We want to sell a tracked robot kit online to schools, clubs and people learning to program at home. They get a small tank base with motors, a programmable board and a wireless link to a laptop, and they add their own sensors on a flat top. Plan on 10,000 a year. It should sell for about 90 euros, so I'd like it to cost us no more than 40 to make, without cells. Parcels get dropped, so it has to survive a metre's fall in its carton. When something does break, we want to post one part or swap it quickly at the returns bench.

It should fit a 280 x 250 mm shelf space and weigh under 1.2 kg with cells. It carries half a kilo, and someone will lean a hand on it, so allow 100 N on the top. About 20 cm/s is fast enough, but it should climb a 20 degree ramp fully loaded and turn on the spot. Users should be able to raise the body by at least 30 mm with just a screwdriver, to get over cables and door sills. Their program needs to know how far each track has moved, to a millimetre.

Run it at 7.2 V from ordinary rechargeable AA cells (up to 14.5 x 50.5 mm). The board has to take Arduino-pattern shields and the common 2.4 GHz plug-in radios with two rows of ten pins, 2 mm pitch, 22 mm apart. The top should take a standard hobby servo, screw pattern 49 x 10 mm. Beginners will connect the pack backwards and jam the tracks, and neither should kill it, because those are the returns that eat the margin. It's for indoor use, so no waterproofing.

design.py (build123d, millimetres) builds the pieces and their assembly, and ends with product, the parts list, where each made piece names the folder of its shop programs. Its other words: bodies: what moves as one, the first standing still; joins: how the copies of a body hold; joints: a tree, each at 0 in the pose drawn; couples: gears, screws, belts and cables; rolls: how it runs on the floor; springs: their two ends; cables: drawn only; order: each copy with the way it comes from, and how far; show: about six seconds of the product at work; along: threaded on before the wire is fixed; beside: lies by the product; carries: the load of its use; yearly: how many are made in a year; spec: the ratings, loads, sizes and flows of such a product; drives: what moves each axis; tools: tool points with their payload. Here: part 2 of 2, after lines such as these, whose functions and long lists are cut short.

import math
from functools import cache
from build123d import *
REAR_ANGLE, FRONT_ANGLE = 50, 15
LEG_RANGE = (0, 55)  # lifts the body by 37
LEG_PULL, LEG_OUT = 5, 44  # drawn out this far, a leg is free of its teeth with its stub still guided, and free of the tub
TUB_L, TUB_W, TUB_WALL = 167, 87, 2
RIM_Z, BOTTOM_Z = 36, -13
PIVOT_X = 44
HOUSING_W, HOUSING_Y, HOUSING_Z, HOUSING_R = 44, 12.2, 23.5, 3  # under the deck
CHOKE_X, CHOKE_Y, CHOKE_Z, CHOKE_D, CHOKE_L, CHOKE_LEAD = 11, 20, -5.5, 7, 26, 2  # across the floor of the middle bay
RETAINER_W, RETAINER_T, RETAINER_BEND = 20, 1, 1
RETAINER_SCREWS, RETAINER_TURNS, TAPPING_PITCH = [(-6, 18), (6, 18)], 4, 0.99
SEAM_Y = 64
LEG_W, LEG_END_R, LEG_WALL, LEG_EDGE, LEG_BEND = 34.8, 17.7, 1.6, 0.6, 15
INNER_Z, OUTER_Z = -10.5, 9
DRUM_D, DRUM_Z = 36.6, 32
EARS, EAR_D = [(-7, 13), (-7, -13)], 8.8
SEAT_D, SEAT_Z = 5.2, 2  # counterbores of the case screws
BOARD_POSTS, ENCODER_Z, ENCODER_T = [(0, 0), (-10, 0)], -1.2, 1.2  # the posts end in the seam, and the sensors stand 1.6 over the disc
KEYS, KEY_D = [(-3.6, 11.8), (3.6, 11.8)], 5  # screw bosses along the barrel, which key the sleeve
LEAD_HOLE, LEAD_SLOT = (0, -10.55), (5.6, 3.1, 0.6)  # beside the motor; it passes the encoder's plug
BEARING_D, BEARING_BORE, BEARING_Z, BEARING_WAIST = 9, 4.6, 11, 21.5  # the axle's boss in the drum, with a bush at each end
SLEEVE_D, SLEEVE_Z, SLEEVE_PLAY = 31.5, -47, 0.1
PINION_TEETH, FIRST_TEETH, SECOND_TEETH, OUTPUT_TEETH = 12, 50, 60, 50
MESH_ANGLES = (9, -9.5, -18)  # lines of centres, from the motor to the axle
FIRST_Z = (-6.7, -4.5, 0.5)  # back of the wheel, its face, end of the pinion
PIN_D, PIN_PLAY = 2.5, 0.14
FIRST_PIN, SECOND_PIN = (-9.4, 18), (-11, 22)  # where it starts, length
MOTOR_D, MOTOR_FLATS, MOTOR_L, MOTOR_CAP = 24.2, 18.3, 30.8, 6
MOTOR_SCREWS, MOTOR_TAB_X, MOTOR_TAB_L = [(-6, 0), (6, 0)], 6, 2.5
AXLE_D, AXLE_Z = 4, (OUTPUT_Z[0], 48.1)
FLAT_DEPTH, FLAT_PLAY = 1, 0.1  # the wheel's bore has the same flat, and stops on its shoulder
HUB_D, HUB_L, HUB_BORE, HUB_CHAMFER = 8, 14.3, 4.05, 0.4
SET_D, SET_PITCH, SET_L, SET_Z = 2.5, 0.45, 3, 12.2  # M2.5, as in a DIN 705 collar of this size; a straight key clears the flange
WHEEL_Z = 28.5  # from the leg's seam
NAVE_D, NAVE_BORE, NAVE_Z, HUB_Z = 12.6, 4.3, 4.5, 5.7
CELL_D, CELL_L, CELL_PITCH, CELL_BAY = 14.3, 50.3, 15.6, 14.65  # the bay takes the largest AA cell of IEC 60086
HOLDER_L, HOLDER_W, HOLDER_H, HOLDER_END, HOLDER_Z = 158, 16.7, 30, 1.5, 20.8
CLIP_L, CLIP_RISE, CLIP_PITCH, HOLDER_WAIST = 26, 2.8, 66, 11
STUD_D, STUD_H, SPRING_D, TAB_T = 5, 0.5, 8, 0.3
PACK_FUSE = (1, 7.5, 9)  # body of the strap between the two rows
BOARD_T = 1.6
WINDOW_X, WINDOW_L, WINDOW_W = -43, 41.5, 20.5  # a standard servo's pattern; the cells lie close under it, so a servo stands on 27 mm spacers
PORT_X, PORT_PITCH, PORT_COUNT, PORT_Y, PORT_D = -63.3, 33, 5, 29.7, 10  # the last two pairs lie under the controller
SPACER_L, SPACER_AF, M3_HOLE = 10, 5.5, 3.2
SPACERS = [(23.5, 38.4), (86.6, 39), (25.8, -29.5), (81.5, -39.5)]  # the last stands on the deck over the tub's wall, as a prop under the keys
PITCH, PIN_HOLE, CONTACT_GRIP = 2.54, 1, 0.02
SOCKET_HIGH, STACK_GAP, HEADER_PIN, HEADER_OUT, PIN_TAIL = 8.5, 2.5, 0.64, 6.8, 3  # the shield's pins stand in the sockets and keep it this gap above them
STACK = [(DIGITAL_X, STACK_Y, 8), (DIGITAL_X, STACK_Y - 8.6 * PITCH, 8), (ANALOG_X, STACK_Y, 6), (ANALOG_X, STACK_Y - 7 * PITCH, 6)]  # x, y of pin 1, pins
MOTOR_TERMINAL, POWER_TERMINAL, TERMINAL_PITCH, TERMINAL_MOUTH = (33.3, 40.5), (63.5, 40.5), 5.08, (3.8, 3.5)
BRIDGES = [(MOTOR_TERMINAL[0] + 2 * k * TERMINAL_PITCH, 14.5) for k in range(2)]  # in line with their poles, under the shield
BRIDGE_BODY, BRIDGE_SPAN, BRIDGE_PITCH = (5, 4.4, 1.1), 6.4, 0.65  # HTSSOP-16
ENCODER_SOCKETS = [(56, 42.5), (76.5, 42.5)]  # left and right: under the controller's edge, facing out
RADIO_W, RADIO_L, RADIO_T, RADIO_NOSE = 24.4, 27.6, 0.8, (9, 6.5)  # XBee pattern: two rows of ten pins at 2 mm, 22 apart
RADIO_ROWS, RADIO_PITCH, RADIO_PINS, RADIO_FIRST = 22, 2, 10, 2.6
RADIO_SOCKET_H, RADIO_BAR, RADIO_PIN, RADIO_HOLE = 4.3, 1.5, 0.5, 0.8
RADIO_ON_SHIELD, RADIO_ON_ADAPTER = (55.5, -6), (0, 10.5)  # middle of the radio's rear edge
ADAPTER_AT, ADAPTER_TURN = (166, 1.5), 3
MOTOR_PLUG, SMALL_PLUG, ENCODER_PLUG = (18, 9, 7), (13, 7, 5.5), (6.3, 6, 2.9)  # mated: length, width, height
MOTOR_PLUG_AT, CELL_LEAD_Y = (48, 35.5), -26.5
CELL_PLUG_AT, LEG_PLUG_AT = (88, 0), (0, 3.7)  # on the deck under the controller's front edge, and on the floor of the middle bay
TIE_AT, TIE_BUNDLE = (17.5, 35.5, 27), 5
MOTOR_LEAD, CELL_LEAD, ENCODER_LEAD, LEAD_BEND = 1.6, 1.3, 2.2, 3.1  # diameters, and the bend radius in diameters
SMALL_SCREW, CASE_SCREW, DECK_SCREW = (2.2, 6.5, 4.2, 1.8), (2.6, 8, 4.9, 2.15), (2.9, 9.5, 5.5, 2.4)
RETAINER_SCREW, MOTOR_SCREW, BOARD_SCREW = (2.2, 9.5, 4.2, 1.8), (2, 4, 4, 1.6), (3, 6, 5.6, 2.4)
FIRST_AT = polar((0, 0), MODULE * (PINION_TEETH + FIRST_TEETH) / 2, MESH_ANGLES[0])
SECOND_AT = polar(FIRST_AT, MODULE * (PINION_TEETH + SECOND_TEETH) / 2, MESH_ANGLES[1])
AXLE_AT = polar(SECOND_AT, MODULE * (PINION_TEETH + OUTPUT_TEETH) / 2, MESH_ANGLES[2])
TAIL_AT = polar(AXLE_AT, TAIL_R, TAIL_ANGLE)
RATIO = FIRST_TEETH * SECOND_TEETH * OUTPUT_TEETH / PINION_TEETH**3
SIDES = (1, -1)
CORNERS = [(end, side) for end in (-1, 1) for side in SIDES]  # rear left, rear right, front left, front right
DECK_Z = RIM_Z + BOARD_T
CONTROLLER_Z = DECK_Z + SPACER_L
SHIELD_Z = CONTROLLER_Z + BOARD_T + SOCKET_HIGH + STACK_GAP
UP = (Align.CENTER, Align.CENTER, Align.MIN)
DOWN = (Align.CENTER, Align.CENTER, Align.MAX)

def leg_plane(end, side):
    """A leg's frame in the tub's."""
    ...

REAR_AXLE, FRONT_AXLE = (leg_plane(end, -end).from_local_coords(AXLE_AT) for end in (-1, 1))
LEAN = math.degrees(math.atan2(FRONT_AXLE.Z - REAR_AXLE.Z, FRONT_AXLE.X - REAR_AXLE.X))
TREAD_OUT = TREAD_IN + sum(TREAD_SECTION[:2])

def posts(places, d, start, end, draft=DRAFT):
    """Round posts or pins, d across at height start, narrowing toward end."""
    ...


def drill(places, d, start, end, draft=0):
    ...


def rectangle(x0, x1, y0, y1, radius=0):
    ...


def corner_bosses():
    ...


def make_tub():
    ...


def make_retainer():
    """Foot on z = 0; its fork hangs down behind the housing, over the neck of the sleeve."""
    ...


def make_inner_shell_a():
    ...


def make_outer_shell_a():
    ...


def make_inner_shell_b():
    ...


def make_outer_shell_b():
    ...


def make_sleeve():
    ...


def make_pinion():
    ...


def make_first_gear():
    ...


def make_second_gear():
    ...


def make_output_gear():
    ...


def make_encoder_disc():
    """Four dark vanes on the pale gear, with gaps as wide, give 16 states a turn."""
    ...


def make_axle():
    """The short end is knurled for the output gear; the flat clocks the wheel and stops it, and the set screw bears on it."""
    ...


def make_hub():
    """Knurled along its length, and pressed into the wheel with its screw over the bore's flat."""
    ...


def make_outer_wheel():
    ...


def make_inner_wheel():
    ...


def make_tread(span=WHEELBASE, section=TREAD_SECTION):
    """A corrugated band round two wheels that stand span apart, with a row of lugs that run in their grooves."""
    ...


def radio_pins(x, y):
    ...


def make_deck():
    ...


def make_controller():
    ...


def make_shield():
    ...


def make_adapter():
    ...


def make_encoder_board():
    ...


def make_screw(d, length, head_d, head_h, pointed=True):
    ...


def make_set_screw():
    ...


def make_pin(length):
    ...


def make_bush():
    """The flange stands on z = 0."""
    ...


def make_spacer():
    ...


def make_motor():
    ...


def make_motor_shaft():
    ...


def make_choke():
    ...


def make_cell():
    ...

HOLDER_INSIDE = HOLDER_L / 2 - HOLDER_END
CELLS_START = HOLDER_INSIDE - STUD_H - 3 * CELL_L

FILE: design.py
@cache
def make_holder():
    """Two rows of three cells, back to back; clips reach past the middle of each cell."""
    with BuildPart() as holder:
        with BuildSketch(Plane.YZ):
            SlotCenterToCenter(CELL_PITCH, HOLDER_W, rotation=90)
            Rectangle(HOLDER_W, HOLDER_H, mode=Mode.INTERSECT)
        extrude(amount=HOLDER_L / 2, both=True)
        with BuildSketch(Plane.YZ):
            with GridLocations(1, CELL_PITCH, 1, 2):
                Circle(CELL_BAY / 2)
        extrude(amount=HOLDER_INSIDE, both=True, mode=Mode.SUBTRACT)
        with BuildSketch(Plane.XZ):
            Rectangle(2 * HOLDER_INSIDE, 2 * HOLDER_H)
            Rectangle(HOLDER_L, HOLDER_WAIST, mode=Mode.SUBTRACT)
            with GridLocations(CLIP_PITCH, 1, 3, 1):
                RectangleRounded(CLIP_L, CELL_PITCH + 2 * CLIP_RISE, 2, mode=Mode.SUBTRACT)
        extrude(amount=HOLDER_W, both=True, mode=Mode.SUBTRACT)
    return holder.part


@cache
def make_holder_contacts():
    """A stud and a coil spring for each row, riveted to the end walls, each with a solder tab outside."""
    with BuildPart() as contacts:
        for way in SIDES:
            with Locations(Plane((0, 0, way * CELL_PITCH / 2), z_dir=(way, 0, 0))):
                add(posts([(0, 0)], STUD_D, HOLDER_INSIDE, HOLDER_INSIDE - STUD_H, 0))
                add(posts([(0, 0)], SPRING_D, -HOLDER_INSIDE, CELLS_START + 0.2, 15))
                drill([(0, 0)], SPRING_D - 1.2, -HOLDER_INSIDE, CELLS_START + 0.2, 15)
        with Locations(*((end * (HOLDER_L + TAB_T) / 2, 0, way * CELL_PITCH / 2) for end, way in CORNERS)):
            Box(TAB_T, STUD_D, STUD_D)
    return contacts.part


@cache
def make_pack_fuse():
    """A resettable strap that joins the two rows of cells, so that no lead is unfused; its back is x = 0."""
    with BuildPart() as fuse:
        for size in ((TAB_T, STUD_D - 1, CELL_PITCH + STUD_D), PACK_FUSE):
            Box(*size, align=(Align.MIN, Align.CENTER, Align.CENTER))
    return fuse.part


@cache
def make_bridge():
    """The motor driver, on its heat slug and two rows of eight leads."""
    with BuildPart() as chip:
        Box(*BRIDGE_BODY, align=UP)
        with GridLocations(BRIDGE_PITCH, 1, 8, 1):
            Box(0.25, BRIDGE_SPAN, 0.2, align=UP)
    return chip.part


def row(count, pitch):
    return [(0, -k * pitch) for k in range(count)]


@cache
def make_socket(count, pitch, high, pin):
    """A socket strip on its board; pin 1 is at the origin, and the row runs toward -y."""
    with BuildPart() as socket:
        extrude(rectangle(-pitch / 2, pitch / 2, pitch / 2, (0.5 - count) * pitch), high)
        with Locations(*row(count, pitch)):
            Box(0.3, 0.5, PIN_TAIL, align=DOWN)
            with Locations((0, 0, high)):
                Box(pin - CONTACT_GRIP, pin - CONTACT_GRIP, 0.8 * high, align=DOWN, mode=Mode.SUBTRACT)
    return socket.part


@cache
def make_header(count):
    """A stacking strip: sockets on top of its board, whose underside is z = 0, and pins that hang under it."""
    with BuildPart() as header:
        with Locations((0, 0, BOARD_T)):
            add(make_socket(count, PITCH, SOCKET_HIGH, HEADER_PIN))
        with Locations(*((*at, BOARD_T) for at in row(count, PITCH))):
            Box(HEADER_PIN, HEADER_PIN, BOARD_T + STACK_GAP + HEADER_OUT, align=DOWN)
    return header.part


@cache
def make_radio():
    """The module's board; z = 0 is the top of its sockets."""
    half = [(RADIO_NOSE[0] / 2, -RADIO_L), (RADIO_W / 2, RADIO_NOSE[1] - RADIO_L), (RADIO_W / 2, 0)]
    with BuildPart() as radio:
        with BuildSketch(Plane.XY.offset(RADIO_BAR)):
            Polygon(*half, *((-x, y) for x, y in half[::-1]), align=None)
            with Locations(*radio_pins(0, 0)):
                Circle(0.5, mode=Mode.SUBTRACT)
        extrude(amount=RADIO_T)
    return radio.part


@cache
def make_radio_pins():
    """Its two pin rows, and the screening can between them."""
    with BuildPart() as pins:
        with Locations(*((*at, RADIO_BAR) for at in radio_pins(0, 0))):
            Box(RADIO_PIN, RADIO_PIN, RADIO_BAR + 3, align=DOWN)
            Box(1.4, 1.4, RADIO_BAR, align=DOWN)
            Cylinder(0.5, RADIO_T + 0.3, align=UP)
        with Locations((0, -10, RADIO_BAR)):
            Box(RADIO_ROWS - 4, 18, 2, align=DOWN)
    return pins.part


@cache
def make_receptacle(length, width, height):
    """The shrouded half of a connector, open toward -x, with a slot that keys the plug."""
    with BuildPart() as shroud:
        extrude(rectangle(-length / 4, length / 2, -width / 2, width / 2), height)
        with Locations((-length / 4, 0, height / 2)):
            Box(length, width - 1.4 - CONTACT_GRIP, height - 1.4, mode=Mode.SUBTRACT)
        with Locations((-length / 4, 0, height)):
            Box(0.8 * length, width / 3, 1.4, mode=Mode.SUBTRACT)
    return shroud.part


@cache
def make_plug(length, width, height):
    with BuildPart() as plug:
        with Locations((-length / 8, 0, height / 2)):
            Box(0.75 * length, width - 1.4, height - 1.4)
        with Locations((-length / 2 + 0.5, 0, height / 2)):
            Box(1, width - 1, height - 0.4)
        with Locations((-length / 5, 0, height - 0.7)):
            Box(0.6 * length, width / 3 - 0.2, 0.7, align=UP)
    return plug.part


@cache
def make_tie():
    with BuildPart() as tie:
        with BuildSketch():
            Circle(TIE_BUNDLE / 2 + 1)
            Circle(TIE_BUNDLE / 2, mode=Mode.SUBTRACT)
        extrude(amount=1.25, both=True)
        with Locations((0, TIE_BUNDLE / 2 + 2, 0)):
            Box(5, 3.4, 4.7)
    return tie.part


# Places

MIDDLE = (REAR_AXLE + FRONT_AXLE) / 2
BODY = Pos(0, 0, TREAD_OUT) * Rot(0, LEAN, 0) * Pos(-MIDDLE.X, 0, -MIDDLE.Z)
LEGS = range(4)
DRIVEN = range(2)  # the rear legs hold the motors
HAND = [-end * side for end, side in CORNERS]  # 1: shells A, -1: shells B
OVER = Rot(180, 0, 0)


def on_body(x=0, y=0, z=0):
    return BODY * Pos(x, y, z)


def on_leg(k, at=(0, 0), z=0, turn=0):
    """A place in leg k, given as for shells A."""
    return BODY * leg_plane(*CORNERS[k]).location * Pos(at[0], HAND[k] * at[1], z) * Rot(0, 0, HAND[k] * turn)


def keyed(k, z=0):
    """For pieces that serve both hands, turned half round."""
    return on_leg(k, z=z, turn=90 - 90 * HAND[k])


def meshed(turn, teeth, line):
    """How a wheel stands when the pinion that drives it stands at turn."""
    return line + 180 + (180 - (turn - line) * PINION_TEETH) / teeth


FIRST_TURN = meshed(0, FIRST_TEETH, MESH_ANGLES[0])
SECOND_TURN = meshed(FIRST_TURN, SECOND_TEETH, MESH_ANGLES[1])
OUTPUT_TURN = meshed(SECOND_TURN, OUTPUT_TEETH, MESH_ANGLES[2])


def on_wheel(k, z=0):
    return on_leg(k, AXLE_AT, WHEEL_Z + z)


def on_housing(k):
    end, side = CORNERS[k]
    return on_body(end * PIVOT_X, 0, HOUSING_Z) * Rot(0, 0, 90 - 90 * side)


def cell_place(way, k):
    return on_body(way * (CELLS_START + k * CELL_L), 0, HOLDER_Z + way * CELL_PITCH / 2) * Rot(0, 90 * way, 0)


ADAPTER = Pos(*ADAPTER_AT, PIN_TAIL - BOARD_T) * Rot(0, 0, ADAPTER_TURN)
RADIOS = [on_body(*RADIO_ON_SHIELD, SHIELD_Z + BOARD_T), ADAPTER * Pos(*RADIO_ON_ADAPTER, BOARD_T)]
MOTOR_PLUGS = [on_body(MOTOR_PLUG_AT[0], side * MOTOR_PLUG_AT[1], HOUSING_Z) for side in SIDES]
LEG_PLUGS = [on_body(LEG_PLUG_AT[0], side * LEG_PLUG_AT[1], BOTTOM_Z + TUB_WALL) for side in SIDES]
CELL_PLUG = on_body(*CELL_PLUG_AT, DECK_Z) * Rot(0, 0, 90)
ENCODER_PLUGS = [on_body(*at, CONTROLLER_Z) * Rot(0, 0, -90) * OVER for at in ENCODER_SOCKETS]

if __name__ == "__main__":
    assembly = Compound(children=[
        BODY * make_tub(),  # Tub-1
        *[on_housing(k) * make_retainer() for k in LEGS],  # Retainer
        *[on_housing(k) * Pos(*at, RETAINER_T) * make_screw(*RETAINER_SCREW) for k in LEGS for at in RETAINER_SCREWS],  # Retainer screw
        *[on_leg(k) * make_inner_shell_a() for k in LEGS if HAND[k] > 0],  # Inner shell A
        *[on_leg(k) * make_inner_shell_b() for k in LEGS if HAND[k] < 0],  # Inner shell B
        *[on_leg(k) * make_outer_shell_a() for k in LEGS if HAND[k] > 0],  # Outer shell A
        *[on_leg(k) * make_outer_shell_b() for k in LEGS if HAND[k] < 0],  # Outer shell B
        *[on_leg(k, at, SEAT_Z) * make_screw(*CASE_SCREW) for k in LEGS for at in EARS],  # Case screw
        *[on_leg(k, TAIL_AT, -SEAT_Z) * OVER * make_screw(*CASE_SCREW) for k in LEGS],  # Tail screw
        *[keyed(k) * make_sleeve() for k in LEGS],  # Toothed sleeve
        *[on_leg(k, at, SLEEVE_Z) * OVER * make_screw(*SMALL_SCREW) for k in LEGS for at in KEYS],  # Sleeve screw
        *[on_leg(k, z=INNER_Z) * make_motor() for k in DRIVEN],  # Motor
        *[on_leg(k, z=INNER_Z) * make_motor_shaft() for k in DRIVEN],  # Motor shaft
        *[on_leg(k, at, INNER_Z + LEG_WALL) * make_screw(*MOTOR_SCREW, False) for k in DRIVEN for at in MOTOR_SCREWS],  # Motor screw
        *[on_leg(k) * make_pinion() for k in DRIVEN],  # Pinion
        *[on_leg(k, FIRST_AT, FIRST_PIN[0]) * make_pin(FIRST_PIN[1]) for k in DRIVEN],  # First pin
        *[on_leg(k, SECOND_AT, SECOND_PIN[0]) * make_pin(SECOND_PIN[1]) for k in DRIVEN],  # Second pin
        *[on_leg(k, FIRST_AT, turn=FIRST_TURN) * make_first_gear() for k in DRIVEN],  # First gear
        *[on_leg(k, FIRST_AT, FIRST_Z[1]) * make_encoder_disc() for k in DRIVEN],  # Encoder disc
        *[on_leg(k, SECOND_AT, turn=SECOND_TURN) * make_second_gear() for k in DRIVEN],  # Second gear
        *[on_leg(k, AXLE_AT, turn=OUTPUT_TURN) * make_output_gear() for k in DRIVEN],  # Output gear
        *[on_leg(k, z=ENCODER_Z + ENCODER_T) * OVER * make_encoder_board() for k in DRIVEN],  # Encoder board
        *[on_leg(k, at, ENCODER_Z) * OVER * make_screw(*SMALL_SCREW) for k in DRIVEN for at in BOARD_POSTS],  # Encoder screw
        *[on_leg(k, AXLE_AT, AXLE_Z[0]) * make_axle() for k in LEGS],  # Axle
        *[on_leg(k, AXLE_AT, z) * turn * make_bush() for k in LEGS for z, turn in ((BEARING_Z, OVER), (DRUM_Z, Rot()))],  # Axle bush
        *[on_wheel(k) * make_outer_wheel() for k in LEGS],  # Outer wheel half
        *[on_wheel(k) * OVER * make_inner_wheel() for k in LEGS],  # Inner wheel half
        *[on_wheel(k, HUB_Z) * make_hub() for k in LEGS],  # Hub
        *[on_wheel(k, HUB_Z + SET_Z) * Rot(-90, 0, 0) * Pos(0, 0, AXLE_D / 2 - FLAT_DEPTH + SET_L) * make_set_screw() for k in LEGS],  # Set screw
        *[Pos(0, side * (SEAM_Y + WHEEL_Z), TREAD_OUT) * Rot(90, 0, 0) * make_tread() for side in SIDES],  # Tread
        *[on_body(end * CHOKE_X, side * CHOKE_Y, CHOKE_Z) * Rot(90, 0, 0) * make_choke() for end, side in CORNERS],  # Choke
        on_body(z=HOLDER_Z) * make_holder(),  # Cell holder-1
        on_body(z=HOLDER_Z) * make_holder_contacts(),  # Holder contacts-1
        on_body(HOLDER_L / 2 + TAB_T, 0, HOLDER_Z) * make_pack_fuse(),  # Pack fuse-1
        *[cell_place(way, k) * make_cell() for way in SIDES for k in range(3)],  # Cell
        *[place * make_receptacle(*MOTOR_PLUG) for place in MOTOR_PLUGS],  # Motor socket
        *[place * make_plug(*MOTOR_PLUG) for place in MOTOR_PLUGS],  # Motor plug
        *[place * make_receptacle(*SMALL_PLUG) for place in LEG_PLUGS],  # Leg socket
        *[place * make_plug(*SMALL_PLUG) for place in LEG_PLUGS],  # Leg plug
        CELL_PLUG * make_receptacle(*SMALL_PLUG),  # Battery socket-1
        CELL_PLUG * make_plug(*SMALL_PLUG),  # Battery plug-1
        *[on_body(TIE_AT[0], side * TIE_AT[1], TIE_AT[2]) * Rot(90, 90, 0) * make_tie() for side in SIDES],  # Cable tie
        on_body(z=RIM_Z) * make_deck(),  # Deck-1
        *[on_body(*at, DECK_Z) * make_screw(*DECK_SCREW) for at in corner_bosses()],  # Deck screw
        *[on_body(*at, DECK_Z) * make_spacer() for at in SPACERS],  # Spacer
        *[on_body(*at, RIM_Z) * OVER * make_screw(*BOARD_SCREW, False) for at in SPACERS[:3]],  # Spacer screw
        *[on_body(*at, CONTROLLER_Z + BOARD_T) * make_screw(*BOARD_SCREW, False) for at in SPACERS],  # Controller screw
        on_body(z=CONTROLLER_Z) * make_controller(),  # Controller-1
        *[on_body(*at, CONTROLLER_Z + BOARD_T) * make_bridge() for at in BRIDGES],  # Motor driver
        *[place * make_receptacle(*ENCODER_PLUG) for place in ENCODER_PLUGS],  # Encoder socket
        *[place * make_plug(*ENCODER_PLUG) for place in ENCODER_PLUGS],  # Encoder plug
        *[on_body(x, y, CONTROLLER_Z + BOARD_T) * make_socket(n, PITCH, SOCKET_HIGH, HEADER_PIN) for x, y, n in STACK[:2]],  # Digital socket
        *[on_body(x, y, CONTROLLER_Z + BOARD_T) * make_socket(n, PITCH, SOCKET_HIGH, HEADER_PIN) for x, y, n in STACK[2:]],  # Analog socket
        on_body(z=SHIELD_Z) * make_shield(),  # Shield-1
        *[on_body(x, y, SHIELD_Z) * make_header(n) for x, y, n in STACK[:2]],  # Digital header
        *[on_body(x, y, SHIELD_Z) * make_header(n) for x, y, n in STACK[2:]],  # Analog header
        ADAPTER * make_adapter(),  # USB adapter-1
        *[place * Pos(side * RADIO_ROWS / 2, -RADIO_FIRST) * make_socket(RADIO_PINS, RADIO_PITCH, RADIO_SOCKET_H, RADIO_PIN) for place in RADIOS for side in SIDES],  # Radio socket
        *[place * Pos(0, 0, RADIO_SOCKET_H) * make_radio() for place in RADIOS],  # Radio
        *[place * Pos(0, 0, RADIO_SOCKET_H) * make_radio_pins() for place in RADIOS],  # Radio pins
    ])


# The product

NAMES = ["rear left", "rear right", "front left", "front right"]
TRACKS = ["left", "right"]
WHITE, BLACK = "#f2f2f0 plastic", "black plastic"
UPWARD = tuple(BODY.z_axis.direction)
DOWNWARD = tuple(-BODY.z_axis.direction)
FORWARD = tuple(BODY.x_axis.direction)


def point(place, x=0, y=0, z=0):
    return [round(v, 3) for v in (place * Pos(x, y, z)).position]


def way(place, x=0, y=0, z=0):
    return [round(v, 5) for v in ((place * Pos(x, y, z)).position - place.position).normalized()]


def copies(name, k, each=1):
    return [f"{name}-{k * each + n + 1}" for n in range(each)]


def every(name, count):
    return copies(name, 0, count)


def shell(kind, k):
    return f"{kind} shell {'A' if HAND[k] > 0 else 'B'}-{k // 2 + 1}"


def put(names, source=None, travel=0):
    step = {"put": [names] if isinstance(names, str) else names}
    return {**step, "from": list(source), "travel": travel} if source else step


def made(folder, material, finish, **more):
    return {"folder": folder, "material": material, "finish": finish, **more}


def bought(name, material, finish, grams, **more):
    return {"bought": name, "material": material, "finish": finish, "grams": grams, **more}


def tapped(d, pitch, start, end):
    return {"male": False, "d": d, "pitch": pitch, "from": list(start), "to": list(end)}


# 7.2 V, 7000 rpm and 0.21 A free make 9 mN m an ampere. Cells, fuses and bridge let 1.9 A flow at stall: 15 mN m, and 0.98 N m behind gears of 75%.
MOTOR = "brushed DC motor 280, 7.2 V, 7000 rpm, 2.5 A and 20 mN m at stall, two M2 holes, knurled 2 mm shaft"
HOLDER = "battery holder 6 x AA, two rows back to back, leads, 7.2 V, 5 A"
RADIO = "XBee radio module 2.4 GHz, 3.3 V, 50 mA, printed aerial"
SMALL_TAPPING, RETAINER_TAPPING, CASE_TAPPING, DECK_TAPPING = (f"TAPPING {d}x{length}" for d, length, *_ in (SMALL_SCREW, RETAINER_SCREW, CASE_SCREW, DECK_SCREW))

pieces = {
    "Tub": made("tub", "ABS", WHITE),
    "Retainer": made("retainer", "steel DC01", "zinc steel"),
    "Inner shell A": made("inner_shell_a", "ABS", WHITE),
    "Inner shell B": made("inner_shell_b", "ABS", WHITE),
    "Outer shell A": made("outer_shell_a", "ABS", WHITE),
    "Outer shell B": made("outer_shell_b", "ABS", WHITE),
    "Toothed sleeve": made("sleeve", "PA6", "#cfd0d4 plastic"),
    "Pinion": made("pinion", "acetal (POM)", WHITE),
    "First gear": made("first_gear", "PA6", "#e8e2c4 plastic"),
    "Second gear": made("second_gear", "acetal (POM)", WHITE),
    "Output gear": made("output_gear", "PA6-GF30", "#e8dcae plastic"),
    "Encoder disc": made("encoder_disc", "PET", BLACK),
    "Encoder board": made("encoder_board", "FR4", "green"),
    "Axle": made("axle", "cold-heading steel C10C", "nickel"),
    "Hub": made("hub", "brass C360", "nickel", threads=[tapped(SET_D, SET_PITCH, (0, HUB_D / 2, SET_Z), (0, HUB_BORE / 2, SET_Z))]),
    "Outer wheel half": made("outer_wheel", "ABS", WHITE),
    "Inner wheel half": made("inner_wheel", "ABS", WHITE),
    "Tread": made("tread", "rubber NR", "black rubber"),
    "Deck": made("deck", "FR4", "black"),
    "Controller": made("controller", "FR4", "black"),
    "Shield": made("shield", "FR4", "black"),
    "USB adapter": made("adapter", "FR4", "black"),
    **{name: {"bought": SMALL_TAPPING} for name in ("Sleeve screw", "Encoder screw")},
    "Retainer screw": {"bought": RETAINER_TAPPING},
    **{name: {"bought": CASE_TAPPING} for name in ("Case screw", "Tail screw")},
    **{name: {"bought": "ISO7045 M3x6"} for name in ("Spacer screw", "Controller screw")},
    "Axle bush": bought("flanged plain bush 4 x 5.5 x 4, flange 9.5, plastic", "filled pa6 with solid lubricant", "dark grey plastic", 0.12),
    "Deck screw": {"bought": DECK_TAPPING},
    "Motor screw": {"bought": "ISO7045 M2x4"},  # fitted with thread locker
    "Set screw": {"bought": f"ISO4026 M{SET_D}x{SET_L}"},  # fitted with thread locker
    "First pin": {"bought": f"ISO2338 {PIN_D}x{FIRST_PIN[1]}"},
    "Second pin": {"bought": f"ISO2338 {PIN_D}x{SECOND_PIN[1]}"},
    "Cell": {"bought": "CELL AA", "finish": "#3cb81e plastic", "grams": 27},  # NiMH, 1.2 V
    "Motor": bought(MOTOR, "steel", "zinc steel", 41, threads=[tapped(2, 0.4, (*at, 0), (*at, -MOTOR_SCREW[1])) for at in MOTOR_SCREWS]),
    "Motor shaft": bought(MOTOR, "steel", "steel", 1),
    "Choke": bought("rod choke 10 uH, 3 A, sleeved", "ferrite", BLACK, 4.5),
    "Cell holder": bought(HOLDER, "PP", BLACK, 16),
    "Holder contacts": bought(HOLDER, "spring steel", "nickel", 1.5, flexible=True),
    "Pack fuse": bought("resettable strap fuse for cell packs, 15 V, holds 3.8 A, trips at 7.6 A", "nickel silver", "nickel", 0.5),
    **{name: bought("wire-to-wire connector VH, 2 poles, 7 A", "PA6", "#f4f0e0 plastic", 0.8) for name in ("Motor socket", "Motor plug")},
    **{name: bought("wire-to-wire connector, 2 poles at 2.5 mm, 5 A", "PA6", "#f4f0e0 plastic", 0.4) for name in ("Battery socket", "Battery plug", "Leg socket", "Leg plug")},
    "Motor driver": bought("H-bridge chip DRV8833, HTSSOP-16, 2.7 to 10.8 V, 3 A with its halves in parallel", "epoxy", BLACK, 0.06),
    "Encoder socket": bought("board socket SH, 4 poles at 1 mm, side entry, 1 A", "PA6", "#f4f0e0 plastic", 0.1),
    "Encoder plug": bought("cable plug SH, 4 poles at 1 mm, keyed, 1 A", "PA6", "#f4f0e0 plastic", 0.1),
    "Cable tie": bought("harness tie 2.5 wide, nylon", "PA6", BLACK, 0.3, flexible=True),
    "Spacer": bought("hexagon standoff M3 x 10, female-female, 5.5 across flats, brass", "brass", "brass", 1.8, threads=[tapped(3, 0.5, (0, 0, 0), (0, 0, SPACER_L))]),
    "Digital socket": bought("stacking socket strip, 8 ways at 2.54 mm, 3 A", "PBT-GF30", BLACK, 0.4),
    "Analog socket": bought("stacking socket strip, 6 ways at 2.54 mm, 3 A", "PBT-GF30", BLACK, 0.3),
    "Digital header": bought("stacking strip, sockets above and long pins below, 8 ways at 2.54 mm, 3 A", "PBT-GF30", BLACK, 0.9),
    "Analog header": bought("stacking strip, sockets above and long pins below, 6 ways at 2.54 mm, 3 A", "PBT-GF30", BLACK, 0.7),
    "Radio socket": bought("XBee socket strip, 10 ways at 2 mm, 1 A", "PBT-GF30", BLACK, 0.3),
    "Radio": bought(RADIO, "FR4", "#2f7fae paint", 1.5),
    "Radio pins": bought(RADIO, "brass", "tin", 1.5),
}

bodies, joints, joins, couples, drives, order = {"frame": []}, [], [], [], [], [put("Tub-1")]

for k, name in enumerate(NAMES):
    n, out, leg, wheel = k + 1, (0, CORNERS[k][1], 0), f"{name} leg", f"{name} wheel"
    inward = (0, -out[1], 0)
    inner, outer, bushes = shell("Inner", k), shell("Outer", k), copies("Axle bush", k, 2)
    bodies[leg] = [inner, outer, f"Toothed sleeve-{n}", f"Tail screw-{n}", *copies("Case screw", k, 2), *copies("Sleeve screw", k, 2), *bushes]
    bodies[wheel] = [f"{part}-{n}" for part in ("Axle", "Outer wheel half", "Inner wheel half", "Hub", "Set screw")]
    joins += [[f"Hub-{n}", f"Outer wheel half-{n}", "press"], [f"Inner wheel half-{n}", f"Outer wheel half-{n}", "glue"], *([bush, outer, "press"] for bush in bushes)]

    # To reset a leg, with deck and tread off: slacken the two screws, lift the retainer, draw the leg out of its teeth, turn it, and push it home.
    # Its leads have slack for that; unplugged and untied, they follow it out through the stub's hole. It locks only every 5 degrees
    retainer, screws, lift = f"{name} retainer", copies("Retainer screw", k, 2), RETAINER_TURNS * TAPPING_PITCH
    slackened = {f"{name} screw {which}": 360 * RETAINER_TURNS for which in "ab"}
    for at, screw, body in zip(RETAINER_SCREWS, screws, slackened):
        bodies[body] = [screw]
        joints.append({"name": body, "type": "screw", "on": "frame", "moves": body, "at": point(on_housing(k), *at), "axis": UPWARD, "pitch": TAPPING_PITCH,
                       "range": [0, 360 * math.ceil((RETAINER_SCREW[1] - RETAINER_T) / TAPPING_PITCH)], "comes_out": True})
    bodies[retainer] = [f"Retainer-{n}"]
    joints.append({"name": retainer, "type": "slide", "on": "frame", "moves": retainer, "at": point(on_housing(k)), "axis": UPWARD, "range": [0, lift],
                   "after": slackened, "holds_by": [screws[0], f"Retainer-{n}"]})
    angle = FRONT_ANGLE if k > 1 else REAR_ANGLE
    joints.append({"name": leg, "type": "turn-slide", "on": "frame", "moves": leg, "at": point(on_leg(k)), "axis": out, "comes_out": True, "lifted": True,
                   "range": {"slide": [0, LEG_OUT], "turn": sorted(HAND[k] * (angle - limit) for limit in LEG_RANGE)},
                   "after": {**slackened, retainer: lift, f"{leg}.slide": LEG_PULL}, "holds_by": [f"Toothed sleeve-{n}", "Tub-1"]})
    joints.append({"name": wheel, "type": "hinge", "on": leg, "moves": wheel, "at": point(on_wheel(k)), "axis": [0, 1, 0]})

    axle, inside = [put(bushes[0], inward, 20), put(bushes[1], out, 10), put(f"Axle-{n}", inward, 60)], []
    if k in DRIVEN:
        rotor, first, second = (f"{TRACKS[k]} {part}" for part in ("motor", "first gear", "second gear"))
        bodies[leg] += [f"Motor-{n}", f"First pin-{n}", f"Second pin-{n}", f"Encoder board-{n}", *copies("Motor screw", k, 2), *copies("Encoder screw", k, 2)]
        bodies[wheel].append(f"Output gear-{n}")
        bodies |= {rotor: [f"Motor shaft-{n}", f"Pinion-{n}"], first: [f"First gear-{n}", f"Encoder disc-{n}"], second: [f"Second gear-{n}"]}
        joints += [{"name": body, "type": "hinge", "on": leg, "moves": body, "at": point(on_leg(k, at, -4)), "axis": [0, 1, 0]} for body, at in ((rotor, (0, 0)), (first, FIRST_AT), (second, SECOND_AT))]
        joins += [[f"Pinion-{n}", f"Motor shaft-{n}", "press"], [f"Output gear-{n}", f"Axle-{n}", "press"], [f"Encoder disc-{n}", f"First gear-{n}", "glue"]]
        couples += [{"follows": second, "drive": wheel, "ratio": -OUTPUT_TEETH / PINION_TEETH, "between": [f"Second gear-{n}", f"Output gear-{n}"]},
                    {"follows": first, "drive": second, "ratio": -SECOND_TEETH / PINION_TEETH, "between": [f"First gear-{n}", f"Second gear-{n}"]},
                    {"follows": rotor, "drive": first, "ratio": -FIRST_TEETH / PINION_TEETH, "between": [f"Pinion-{n}", f"First gear-{n}"]},
                    {"follows": f"{NAMES[k + 2]} wheel", "drive": wheel, "between": [f"Outer wheel half-{n + 2}", f"Outer wheel half-{n}"], "belt": f"Tread-{n}"}]
        drives.append({"joint": wheel, "by": [f"Motor-{n}", f"Motor shaft-{n}"], "rated": 0.2, "peak": 0.98, "speed": round(7000 * 6 / RATIO)})
        inside = [put([f"Motor-{n}", f"Motor shaft-{n}"], inward, 50), put(copies("Motor screw", k, 2), out, 15), put(f"Pinion-{n}", out, 15),
                  put([f"First pin-{n}", f"Second pin-{n}"], out, 15), put(f"First gear-{n}", out, 20), put(f"Encoder disc-{n}", out, 20), put(f"Second gear-{n}", out, 20)]
        axle += [put(f"Output gear-{n}", inward, 15), put(f"Encoder board-{n}", inward, 10), put(copies("Encoder screw", k, 2), inward, 15)]
    # A drive leg is wired and tested on the bench. The motor's pigtail goes through the sleeve before it is soldered to the tabs;
    # the encoder board comes with its lead, whose plug passes the slot beside the motor and the stub.
    order += [
        {"group": f"{name} cover", "steps": [put(outer), *axle]},
        {"group": leg, "steps": [put(inner), *inside, put(f"@{name} cover", out, 20), put(copies("Case screw", k, 2), out, 20), put(f"Tail screw-{n}", inward, 20),
                                 put(f"Toothed sleeve-{n}", inward, 40), put(copies("Sleeve screw", k, 2), inward, 15)]},
        put(f"@{leg}", out, 50), put(f"Retainer-{n}", UPWARD, 45), put(copies("Retainer screw", k, 2), UPWARD, 25),
        {"group": wheel, "steps": [put(f"Outer wheel half-{n}"), put(f"Hub-{n}", out, 15), put(f"Inner wheel half-{n}", inward, 10)]},
        put(f"@{wheel}", out, 45), put(f"Set screw-{n}", way(on_wheel(k), y=1), 6)]

STACK_SOCKETS, STACK_HEADERS = (every(f"Digital {part}", 2) + every(f"Analog {part}", 2) for part in ("socket", "header"))
joins += [[choke, "Tub-1", "glue"] for choke in every("Choke", 4)] + [[cell, "Cell holder-1", "snap"] for cell in every("Cell", 6)]
joins += [["Pack fuse-1", "Holder contacts-1", "solder"], *([socket, "Tub-1", "rests"] for socket in every("Leg socket", 2))]
joins += [[part, "Controller-1", "solder"] for part in STACK_SOCKETS + every("Encoder socket", 2) + every("Motor driver", 2)] + [[part, "Shield-1", "solder"] for part in STACK_HEADERS]
joins += [[header, socket, "press"] for header, socket in zip(STACK_HEADERS, STACK_SOCKETS)]
joins += [[f"{kind} plug-{n + 1}", f"{kind} socket-{n + 1}", "press"] for kind, count in (("Motor", 2), ("Leg", 2), ("Battery", 1), ("Encoder", 2)) for n in range(count)]
for k, carrier in enumerate(("Shield-1", "USB adapter-1")):
    for socket in copies("Radio socket", k, 2):
        joins += [[socket, carrier, "solder"], [f"Radio pins-{k + 1}", socket, "press"]]
RADIO_PARTS = [[f"{part}-{n}" for part in ("Radio", "Radio pins")] for n in (1, 2)]
ADAPTER_PARTS = ["USB adapter-1", *copies("Radio socket", 1, 2), *RADIO_PARTS[1]]

order += [
    put(every("Choke", 4), UPWARD, 50),  # each pair comes soldered and sleeved between its two connectors
    *(put([f"{kind} socket-{n}", f"{kind} plug-{n}"], UPWARD, travel) for kind, travel in (("Leg", 50), ("Motor", 20)) for n in (1, 2)),
    {"group": "battery", "steps": [put(["Cell holder-1", "Holder contacts-1"]), put("Pack fuse-1", FORWARD, 10),
                                   *(put(cell, UPWARD if k < 3 else DOWNWARD, 20) for k, cell in enumerate(every("Cell", 6)))]},
    put("@battery", UPWARD, 40),
    {"put": every("Cable tie", 2), "in_place": "tied"},
    # The leads and their small plugs go up through the deck's ports. The cells are charged in place, through the battery plug: the deck comes off only to renew them, to reset or swap a leg, or to fit a servo's spacers.
    {"group": "deck", "steps": [put("Deck-1"), put(every("Spacer", 3), UPWARD, 10), put(every("Spacer screw", 3), DOWNWARD, 12)]},
    put("@deck", UPWARD, 10), put(every("Deck screw", 4), UPWARD, 25),
    {"group": "controller", "steps": [put("Controller-1"), put(every("Motor driver", 2), UPWARD, 10), put(STACK_SOCKETS, UPWARD, 10), put(every("Encoder socket", 2), DOWNWARD, 10),
                                      put("Spacer-4", DOWNWARD, 10), put("Controller screw-4", UPWARD, 12)]},
    put("@controller", UPWARD, 20), put(every("Controller screw", 3), UPWARD, 20), put(every("Encoder plug", 2), (0, 1, 0), 10),
    {"group": "shield", "steps": [put("Shield-1"), put(STACK_HEADERS, UPWARD, 12), put(copies("Radio socket", 0, 2), UPWARD, 10)]},
    put("@shield", UPWARD, 15), put(RADIO_PARTS[0], UPWARD, 10),
    put(["Battery socket-1", "Battery plug-1"], FORWARD, 20),  # the terminals are wired dead; this plug is mated last, and tucked under the keys
    {"put": every("Tread", 2), "in_place": "opened"},
    {"group": "adapter", "steps": [put("USB adapter-1"), put(copies("Radio socket", 1, 2), (0, 0, 1), 10), put(RADIO_PARTS[1], (0, 0, 1), 10)]},
    put("@adapter", (0, 0, 1), 20)]


def cable(d, colour, corners, leg="frame", on_the_leg=0):
    """Straight runs between the corners (in the tub's frame), rounded at each; the first few move with a leg."""
    spots = [on_body(*corner).position for corner in corners]
    runs = [(b - a).normalized() for a, b in zip(spots, spots[1:])]
    marks = [(0, spots[0], runs[0])]
    for k, (before, after) in enumerate(zip(runs, runs[1:]), 1):
        reach = LEAD_BEND * d * math.tan(math.radians(before.get_angle(after)) / 2)
        marks += [(k, spots[k] - before * reach, before), (k, spots[k] + after * reach, after)]
    marks.append((len(runs), spots[-1], runs[-1]))
    return {"d": d, "finish": f"{colour} plastic", "through": [[leg if k < on_the_leg else "frame", [round(v, 2) for v in at], [round(v, 3) for v in run]] for k, at, run in marks]}


def out_of_leg(k, start, z, bend, stub, turn_y):
    """From height z over start, with a jog between the two heights of bend, out of the stub and on to turn_y in the tub."""
    spots = [(*start, z), (*start, bend[0]), (*stub, bend[1]), (*stub, turn_y - SEAM_Y)]
    return [tuple(leg_plane(*CORNERS[k]).from_local_coords((x, HAND[k] * y, z))) for x, y, z in spots]


def to_terminal(gather_x, loop, terminal, pole):
    """From under the controller round its edge into a screw terminal."""
    x, y, z = terminal[0] + pole * TERMINAL_PITCH, terminal[1] + TERMINAL_MOUTH[0], CONTROLLER_Z + BOARD_T + TERMINAL_MOUTH[1]
    return [(gather_x, y - 7, LEAD_Z), (gather_x - 1, y + loop + 1, LEAD_Z), (x, y + loop, z), (x, y - 1, z)]


# Rails
#   VBAT  six NiMH cells, 7.2 V, 4 A at most: holder with the pack fuse (holds 3.8 A), 22 AWG leads, keyed battery plug, power terminal, resettable fuse (holds 2.5 A, trips at 5),
#         main switch (a slide switch under the controller's rear edge, on two MOSFETs that also block a reversed battery)
#   5 V   low-dropout regulator on the controller, 0.25 A: microcontroller, encoders, and the shield through the stacking strips.
#         With both bridges at their limit it keeps 4.9 V, and 4.3 V from cells that are down to 6.6 V; the microcontroller needs 3.8.
#   3.3 V low-dropout regulator on the shield, 50 mA: the radio. The loose adapter makes its own from USB.
#   12 V  from a mains adapter at the jack, 0.5 A: it feeds only the 5 V regulator. The cells are charged by a NiMH pack charger on the battery plug.
#   Servo rail of the digital ports: 5 V through a diode, or up to 3.5 A from the user's supply at the servo terminal of the same board.
# Left motor: bridge B, terminal poles 3 and 4. Right motor: bridge A, poles 1 and 2. Each bridge runs on VBAT, limits its current to 2 A, and has
#   a resettable fuse of its own (holds 0.75 A, trips at 1.5), which passes a start and the rated torque (0.55 A) and opens after seconds of stall.
#   Each motor has a red and a black lead (22 AWG) through its motor plug, a choke each, its leg plug, and the stub of its leg.
# Left encoder: inputs D2 and D8. Right encoder: D3 and D9. Each has a cable to a socket under the controller's edge;
# There is no brake, fan or stop button: the main switch cuts the drives, and the bridges are off while the microcontroller is in reset.
# The terminals for a servo supply, VIN and RS-485 are spare; the RS-485 port is cut off until its three links are fitted.
cables = []
PORT_AT = PORT_X + (PORT_COUNT - 1) * PORT_PITCH
TAB_Z = INNER_Z - MOTOR_L - MOTOR_TAB_L
LEAD_Z = DECK_Z + SMALL_PLUG[2] / 2
for k, side in zip(DRIVEN, SIDES):
    leg, (tie_x, tie_y, tie_z) = f"{NAMES[k]} leg", TIE_AT
    near, far = (side * (CHOKE_Y + along * (CHOKE_L + CHOKE_LEAD) / 2) for along in (-1, 1))
    for colour, pole in (("red", 1), ("black", -1)):
        x, z, pole_y = -pole * CHOKE_X, CHOKE_Z + 0.4, side * (MOTOR_PLUG_AT[1] + 2 * pole)
        inside = out_of_leg(k, (pole * MOTOR_TAB_X, 0), TAB_Z, (TAB_Z - 2.6, TAB_Z - 6.2), (1.3 * pole, 1), 2.4 - 1.5 * pole)
        plugged, level = (side * (LEG_PLUG_AT[1] - 1.25 * pole), BOTTOM_Z + TUB_WALL + SMALL_PLUG[2] / 2), 3 + pole
        slack = [(-PIVOT_X + 12, inside[-1][1], 4), (-PIVOT_X + 22, *plugged)]
        cables.append(cable(MOTOR_LEAD, colour, [*inside, *slack, (LEG_PLUG_AT[0] - SMALL_PLUG[0] / 2, *plugged)], leg, 3))
        turn = CHOKE_X + 12 + pole
        cables.append(cable(MOTOR_LEAD, colour, [(LEG_PLUG_AT[0] + SMALL_PLUG[0] / 2, *plugged), (turn, *plugged), (turn, plugged[0], level), (x, near, level), (x, near, z)]))
        tied = (side * (tie_y + 0.9), tie_z + pole)
        cables.append(cable(MOTOR_LEAD, colour, [(x, far, z), (x, *tied), (tie_x + 6, *tied), (tie_x + 16, pole_y, tie_z), (MOTOR_PLUG_AT[0] - MOTOR_PLUG[0] / 2, pole_y, tie_z)]))
        screw = round(1.5 + side * (1 + pole / 2))
        port = (PORT_AT - 1.5 + 0.5 * pole, side * (PORT_Y + 1.3 * pole - 0.3))
        cables.append(cable(MOTOR_LEAD, colour, [(MOTOR_PLUG_AT[0] + MOTOR_PLUG[0] / 2, pole_y, tie_z), (*port, tie_z), (*port, LEAD_Z),
                                                 *to_terminal(49 + 2.5 * screw, 10, MOTOR_TERMINAL, screw)]))
    inside = out_of_leg(k, LEAD_HOLE, ENCODER_Z, (TAB_Z + 1.3, TAB_Z - 2.9), (0, -1.9), 2.9)
    bay, y, z = HOUSING_W / 2 - PIVOT_X + 3, side * (tie_y - 1.3), CONTROLLER_Z - ENCODER_PLUG[2] / 2
    port, (socket_x, socket_y) = (PORT_AT - PORT_PITCH - 1, side * PORT_Y), ENCODER_SOCKETS[k]
    end, bend, under = socket_y + ENCODER_PLUG[0] / 2, LEAD_BEND * ENCODER_LEAD + 0.2, CONTROLLER_Z - 3.5
    across = [] if side > 0 else [(socket_x - 2 * bend, 0, under)]
    cables.append(cable(ENCODER_LEAD, "black", [*inside, (bay, *inside[-1][1:]), (bay, y, inside[-1][2]), (bay, y, tie_z), (tie_x + 4, y, tie_z), (*port, tie_z), (*port, under), *across,
                                                (socket_x - 2 * bend, end - bend / 2, under), (socket_x - 2 * bend, end + bend, under), (socket_x, end + bend, z), (socket_x, end, z)], leg, 3))
for colour, pole in (("red", 1), ("black", -1)):
    x, tab = -HOLDER_L / 2 - 0.9, HOLDER_Z - pole * CELL_PITCH / 2
    y, z = CELL_LEAD_Y - 1.25 * pole, HOUSING_Z + 2.75
    rise = [(x, -7, tab), (x, -7, z), (x, y, z)] if tab < z else [(x, y, tab)]
    port, plug_x, (rear, front) = (PORT_AT + 2, -PORT_Y - 1.1 * pole), CELL_PLUG_AT[0] + 1.25 * pole, (CELL_PLUG_AT[1] + end * SMALL_PLUG[0] / 2 for end in (-1, 1))
    cables.append(cable(CELL_LEAD, colour, [(x, 0, tab), *rise, (PIVOT_X + 12, y, z), (*port, z), (*port, LEAD_Z), (plug_x, rear - 10, LEAD_Z), (plug_x, rear, LEAD_Z)]))
    cables.append(cable(CELL_LEAD, colour, [(plug_x, front, LEAD_Z), (plug_x, front + 6, LEAD_Z), (71.5 + pole, front + 16, LEAD_Z),
                                            *to_terminal(71.5 + pole, 5.5, POWER_TERMINAL, (1 - pole) // 2)]))

product = {
    "name": "Rover 5 tracked robot kit",
    "yearly": 10000,
    "pieces": pieces,
    "bodies": bodies,
    "joins": joins,
    "joints": joints,
    "couples": couples,
    "drives": drives,
    "springs": [{"copy": f"Tread-{k + 1}", "from": [f"{NAMES[k]} leg", point(on_wheel(k))], "to": [f"{NAMES[k + 2]} leg", point(on_wheel(k + 2))]} for k in DRIVEN],
    "rolls": {"along": [1, 0, 0], "wheels": [[f"{name} wheel", f"Outer wheel half-{k + 1}"] for k, name in enumerate(NAMES[:2])]},
    "cables": cables,
    "order": order,
    "beside": ADAPTER_PARTS,
    "tools": [{"on": "Deck-1", "at": point(BODY, WINDOW_X, 0, DECK_Z), "payload_kg": 0.5}],
    "carries": [{"on": ["Deck-1"], "newtons": 5}],
    "show": [{"move": {"roll": -280}, "seconds": 1.6}, {"move": {"rear left wheel": 360, "rear right wheel": -360}, "seconds": 1.4},
             {"move": {"rear left wheel": 0, "rear right wheel": 0}, "seconds": 1.4}, {"move": {"roll": 0}, "seconds": 1.6}],
    "spec": {"size": [None, 225, None], "volts": 7.2,
             "grams": 1040,
             "loads": [*({"joint": drive["joint"], "newton_metres": drive["peak"]} for drive in drives),
                       # both runs of a tread: as set, and with the legs level, as the front ones nearly are
                       *({"on": f"Outer wheel half-{k + 1}", "newtons": pull, "way": [-CORNERS[k][0], 0, 0], "at": point(on_wheel(k))} for k, pull in ((0, 36), (2, 55))),
                       {"on": "Deck-1", "newtons": 100, "way": [0, 0, -1], "at": point(BODY, WINDOW_X, PORT_Y / 2, DECK_Z)}]},  # a hand that leans on it
}
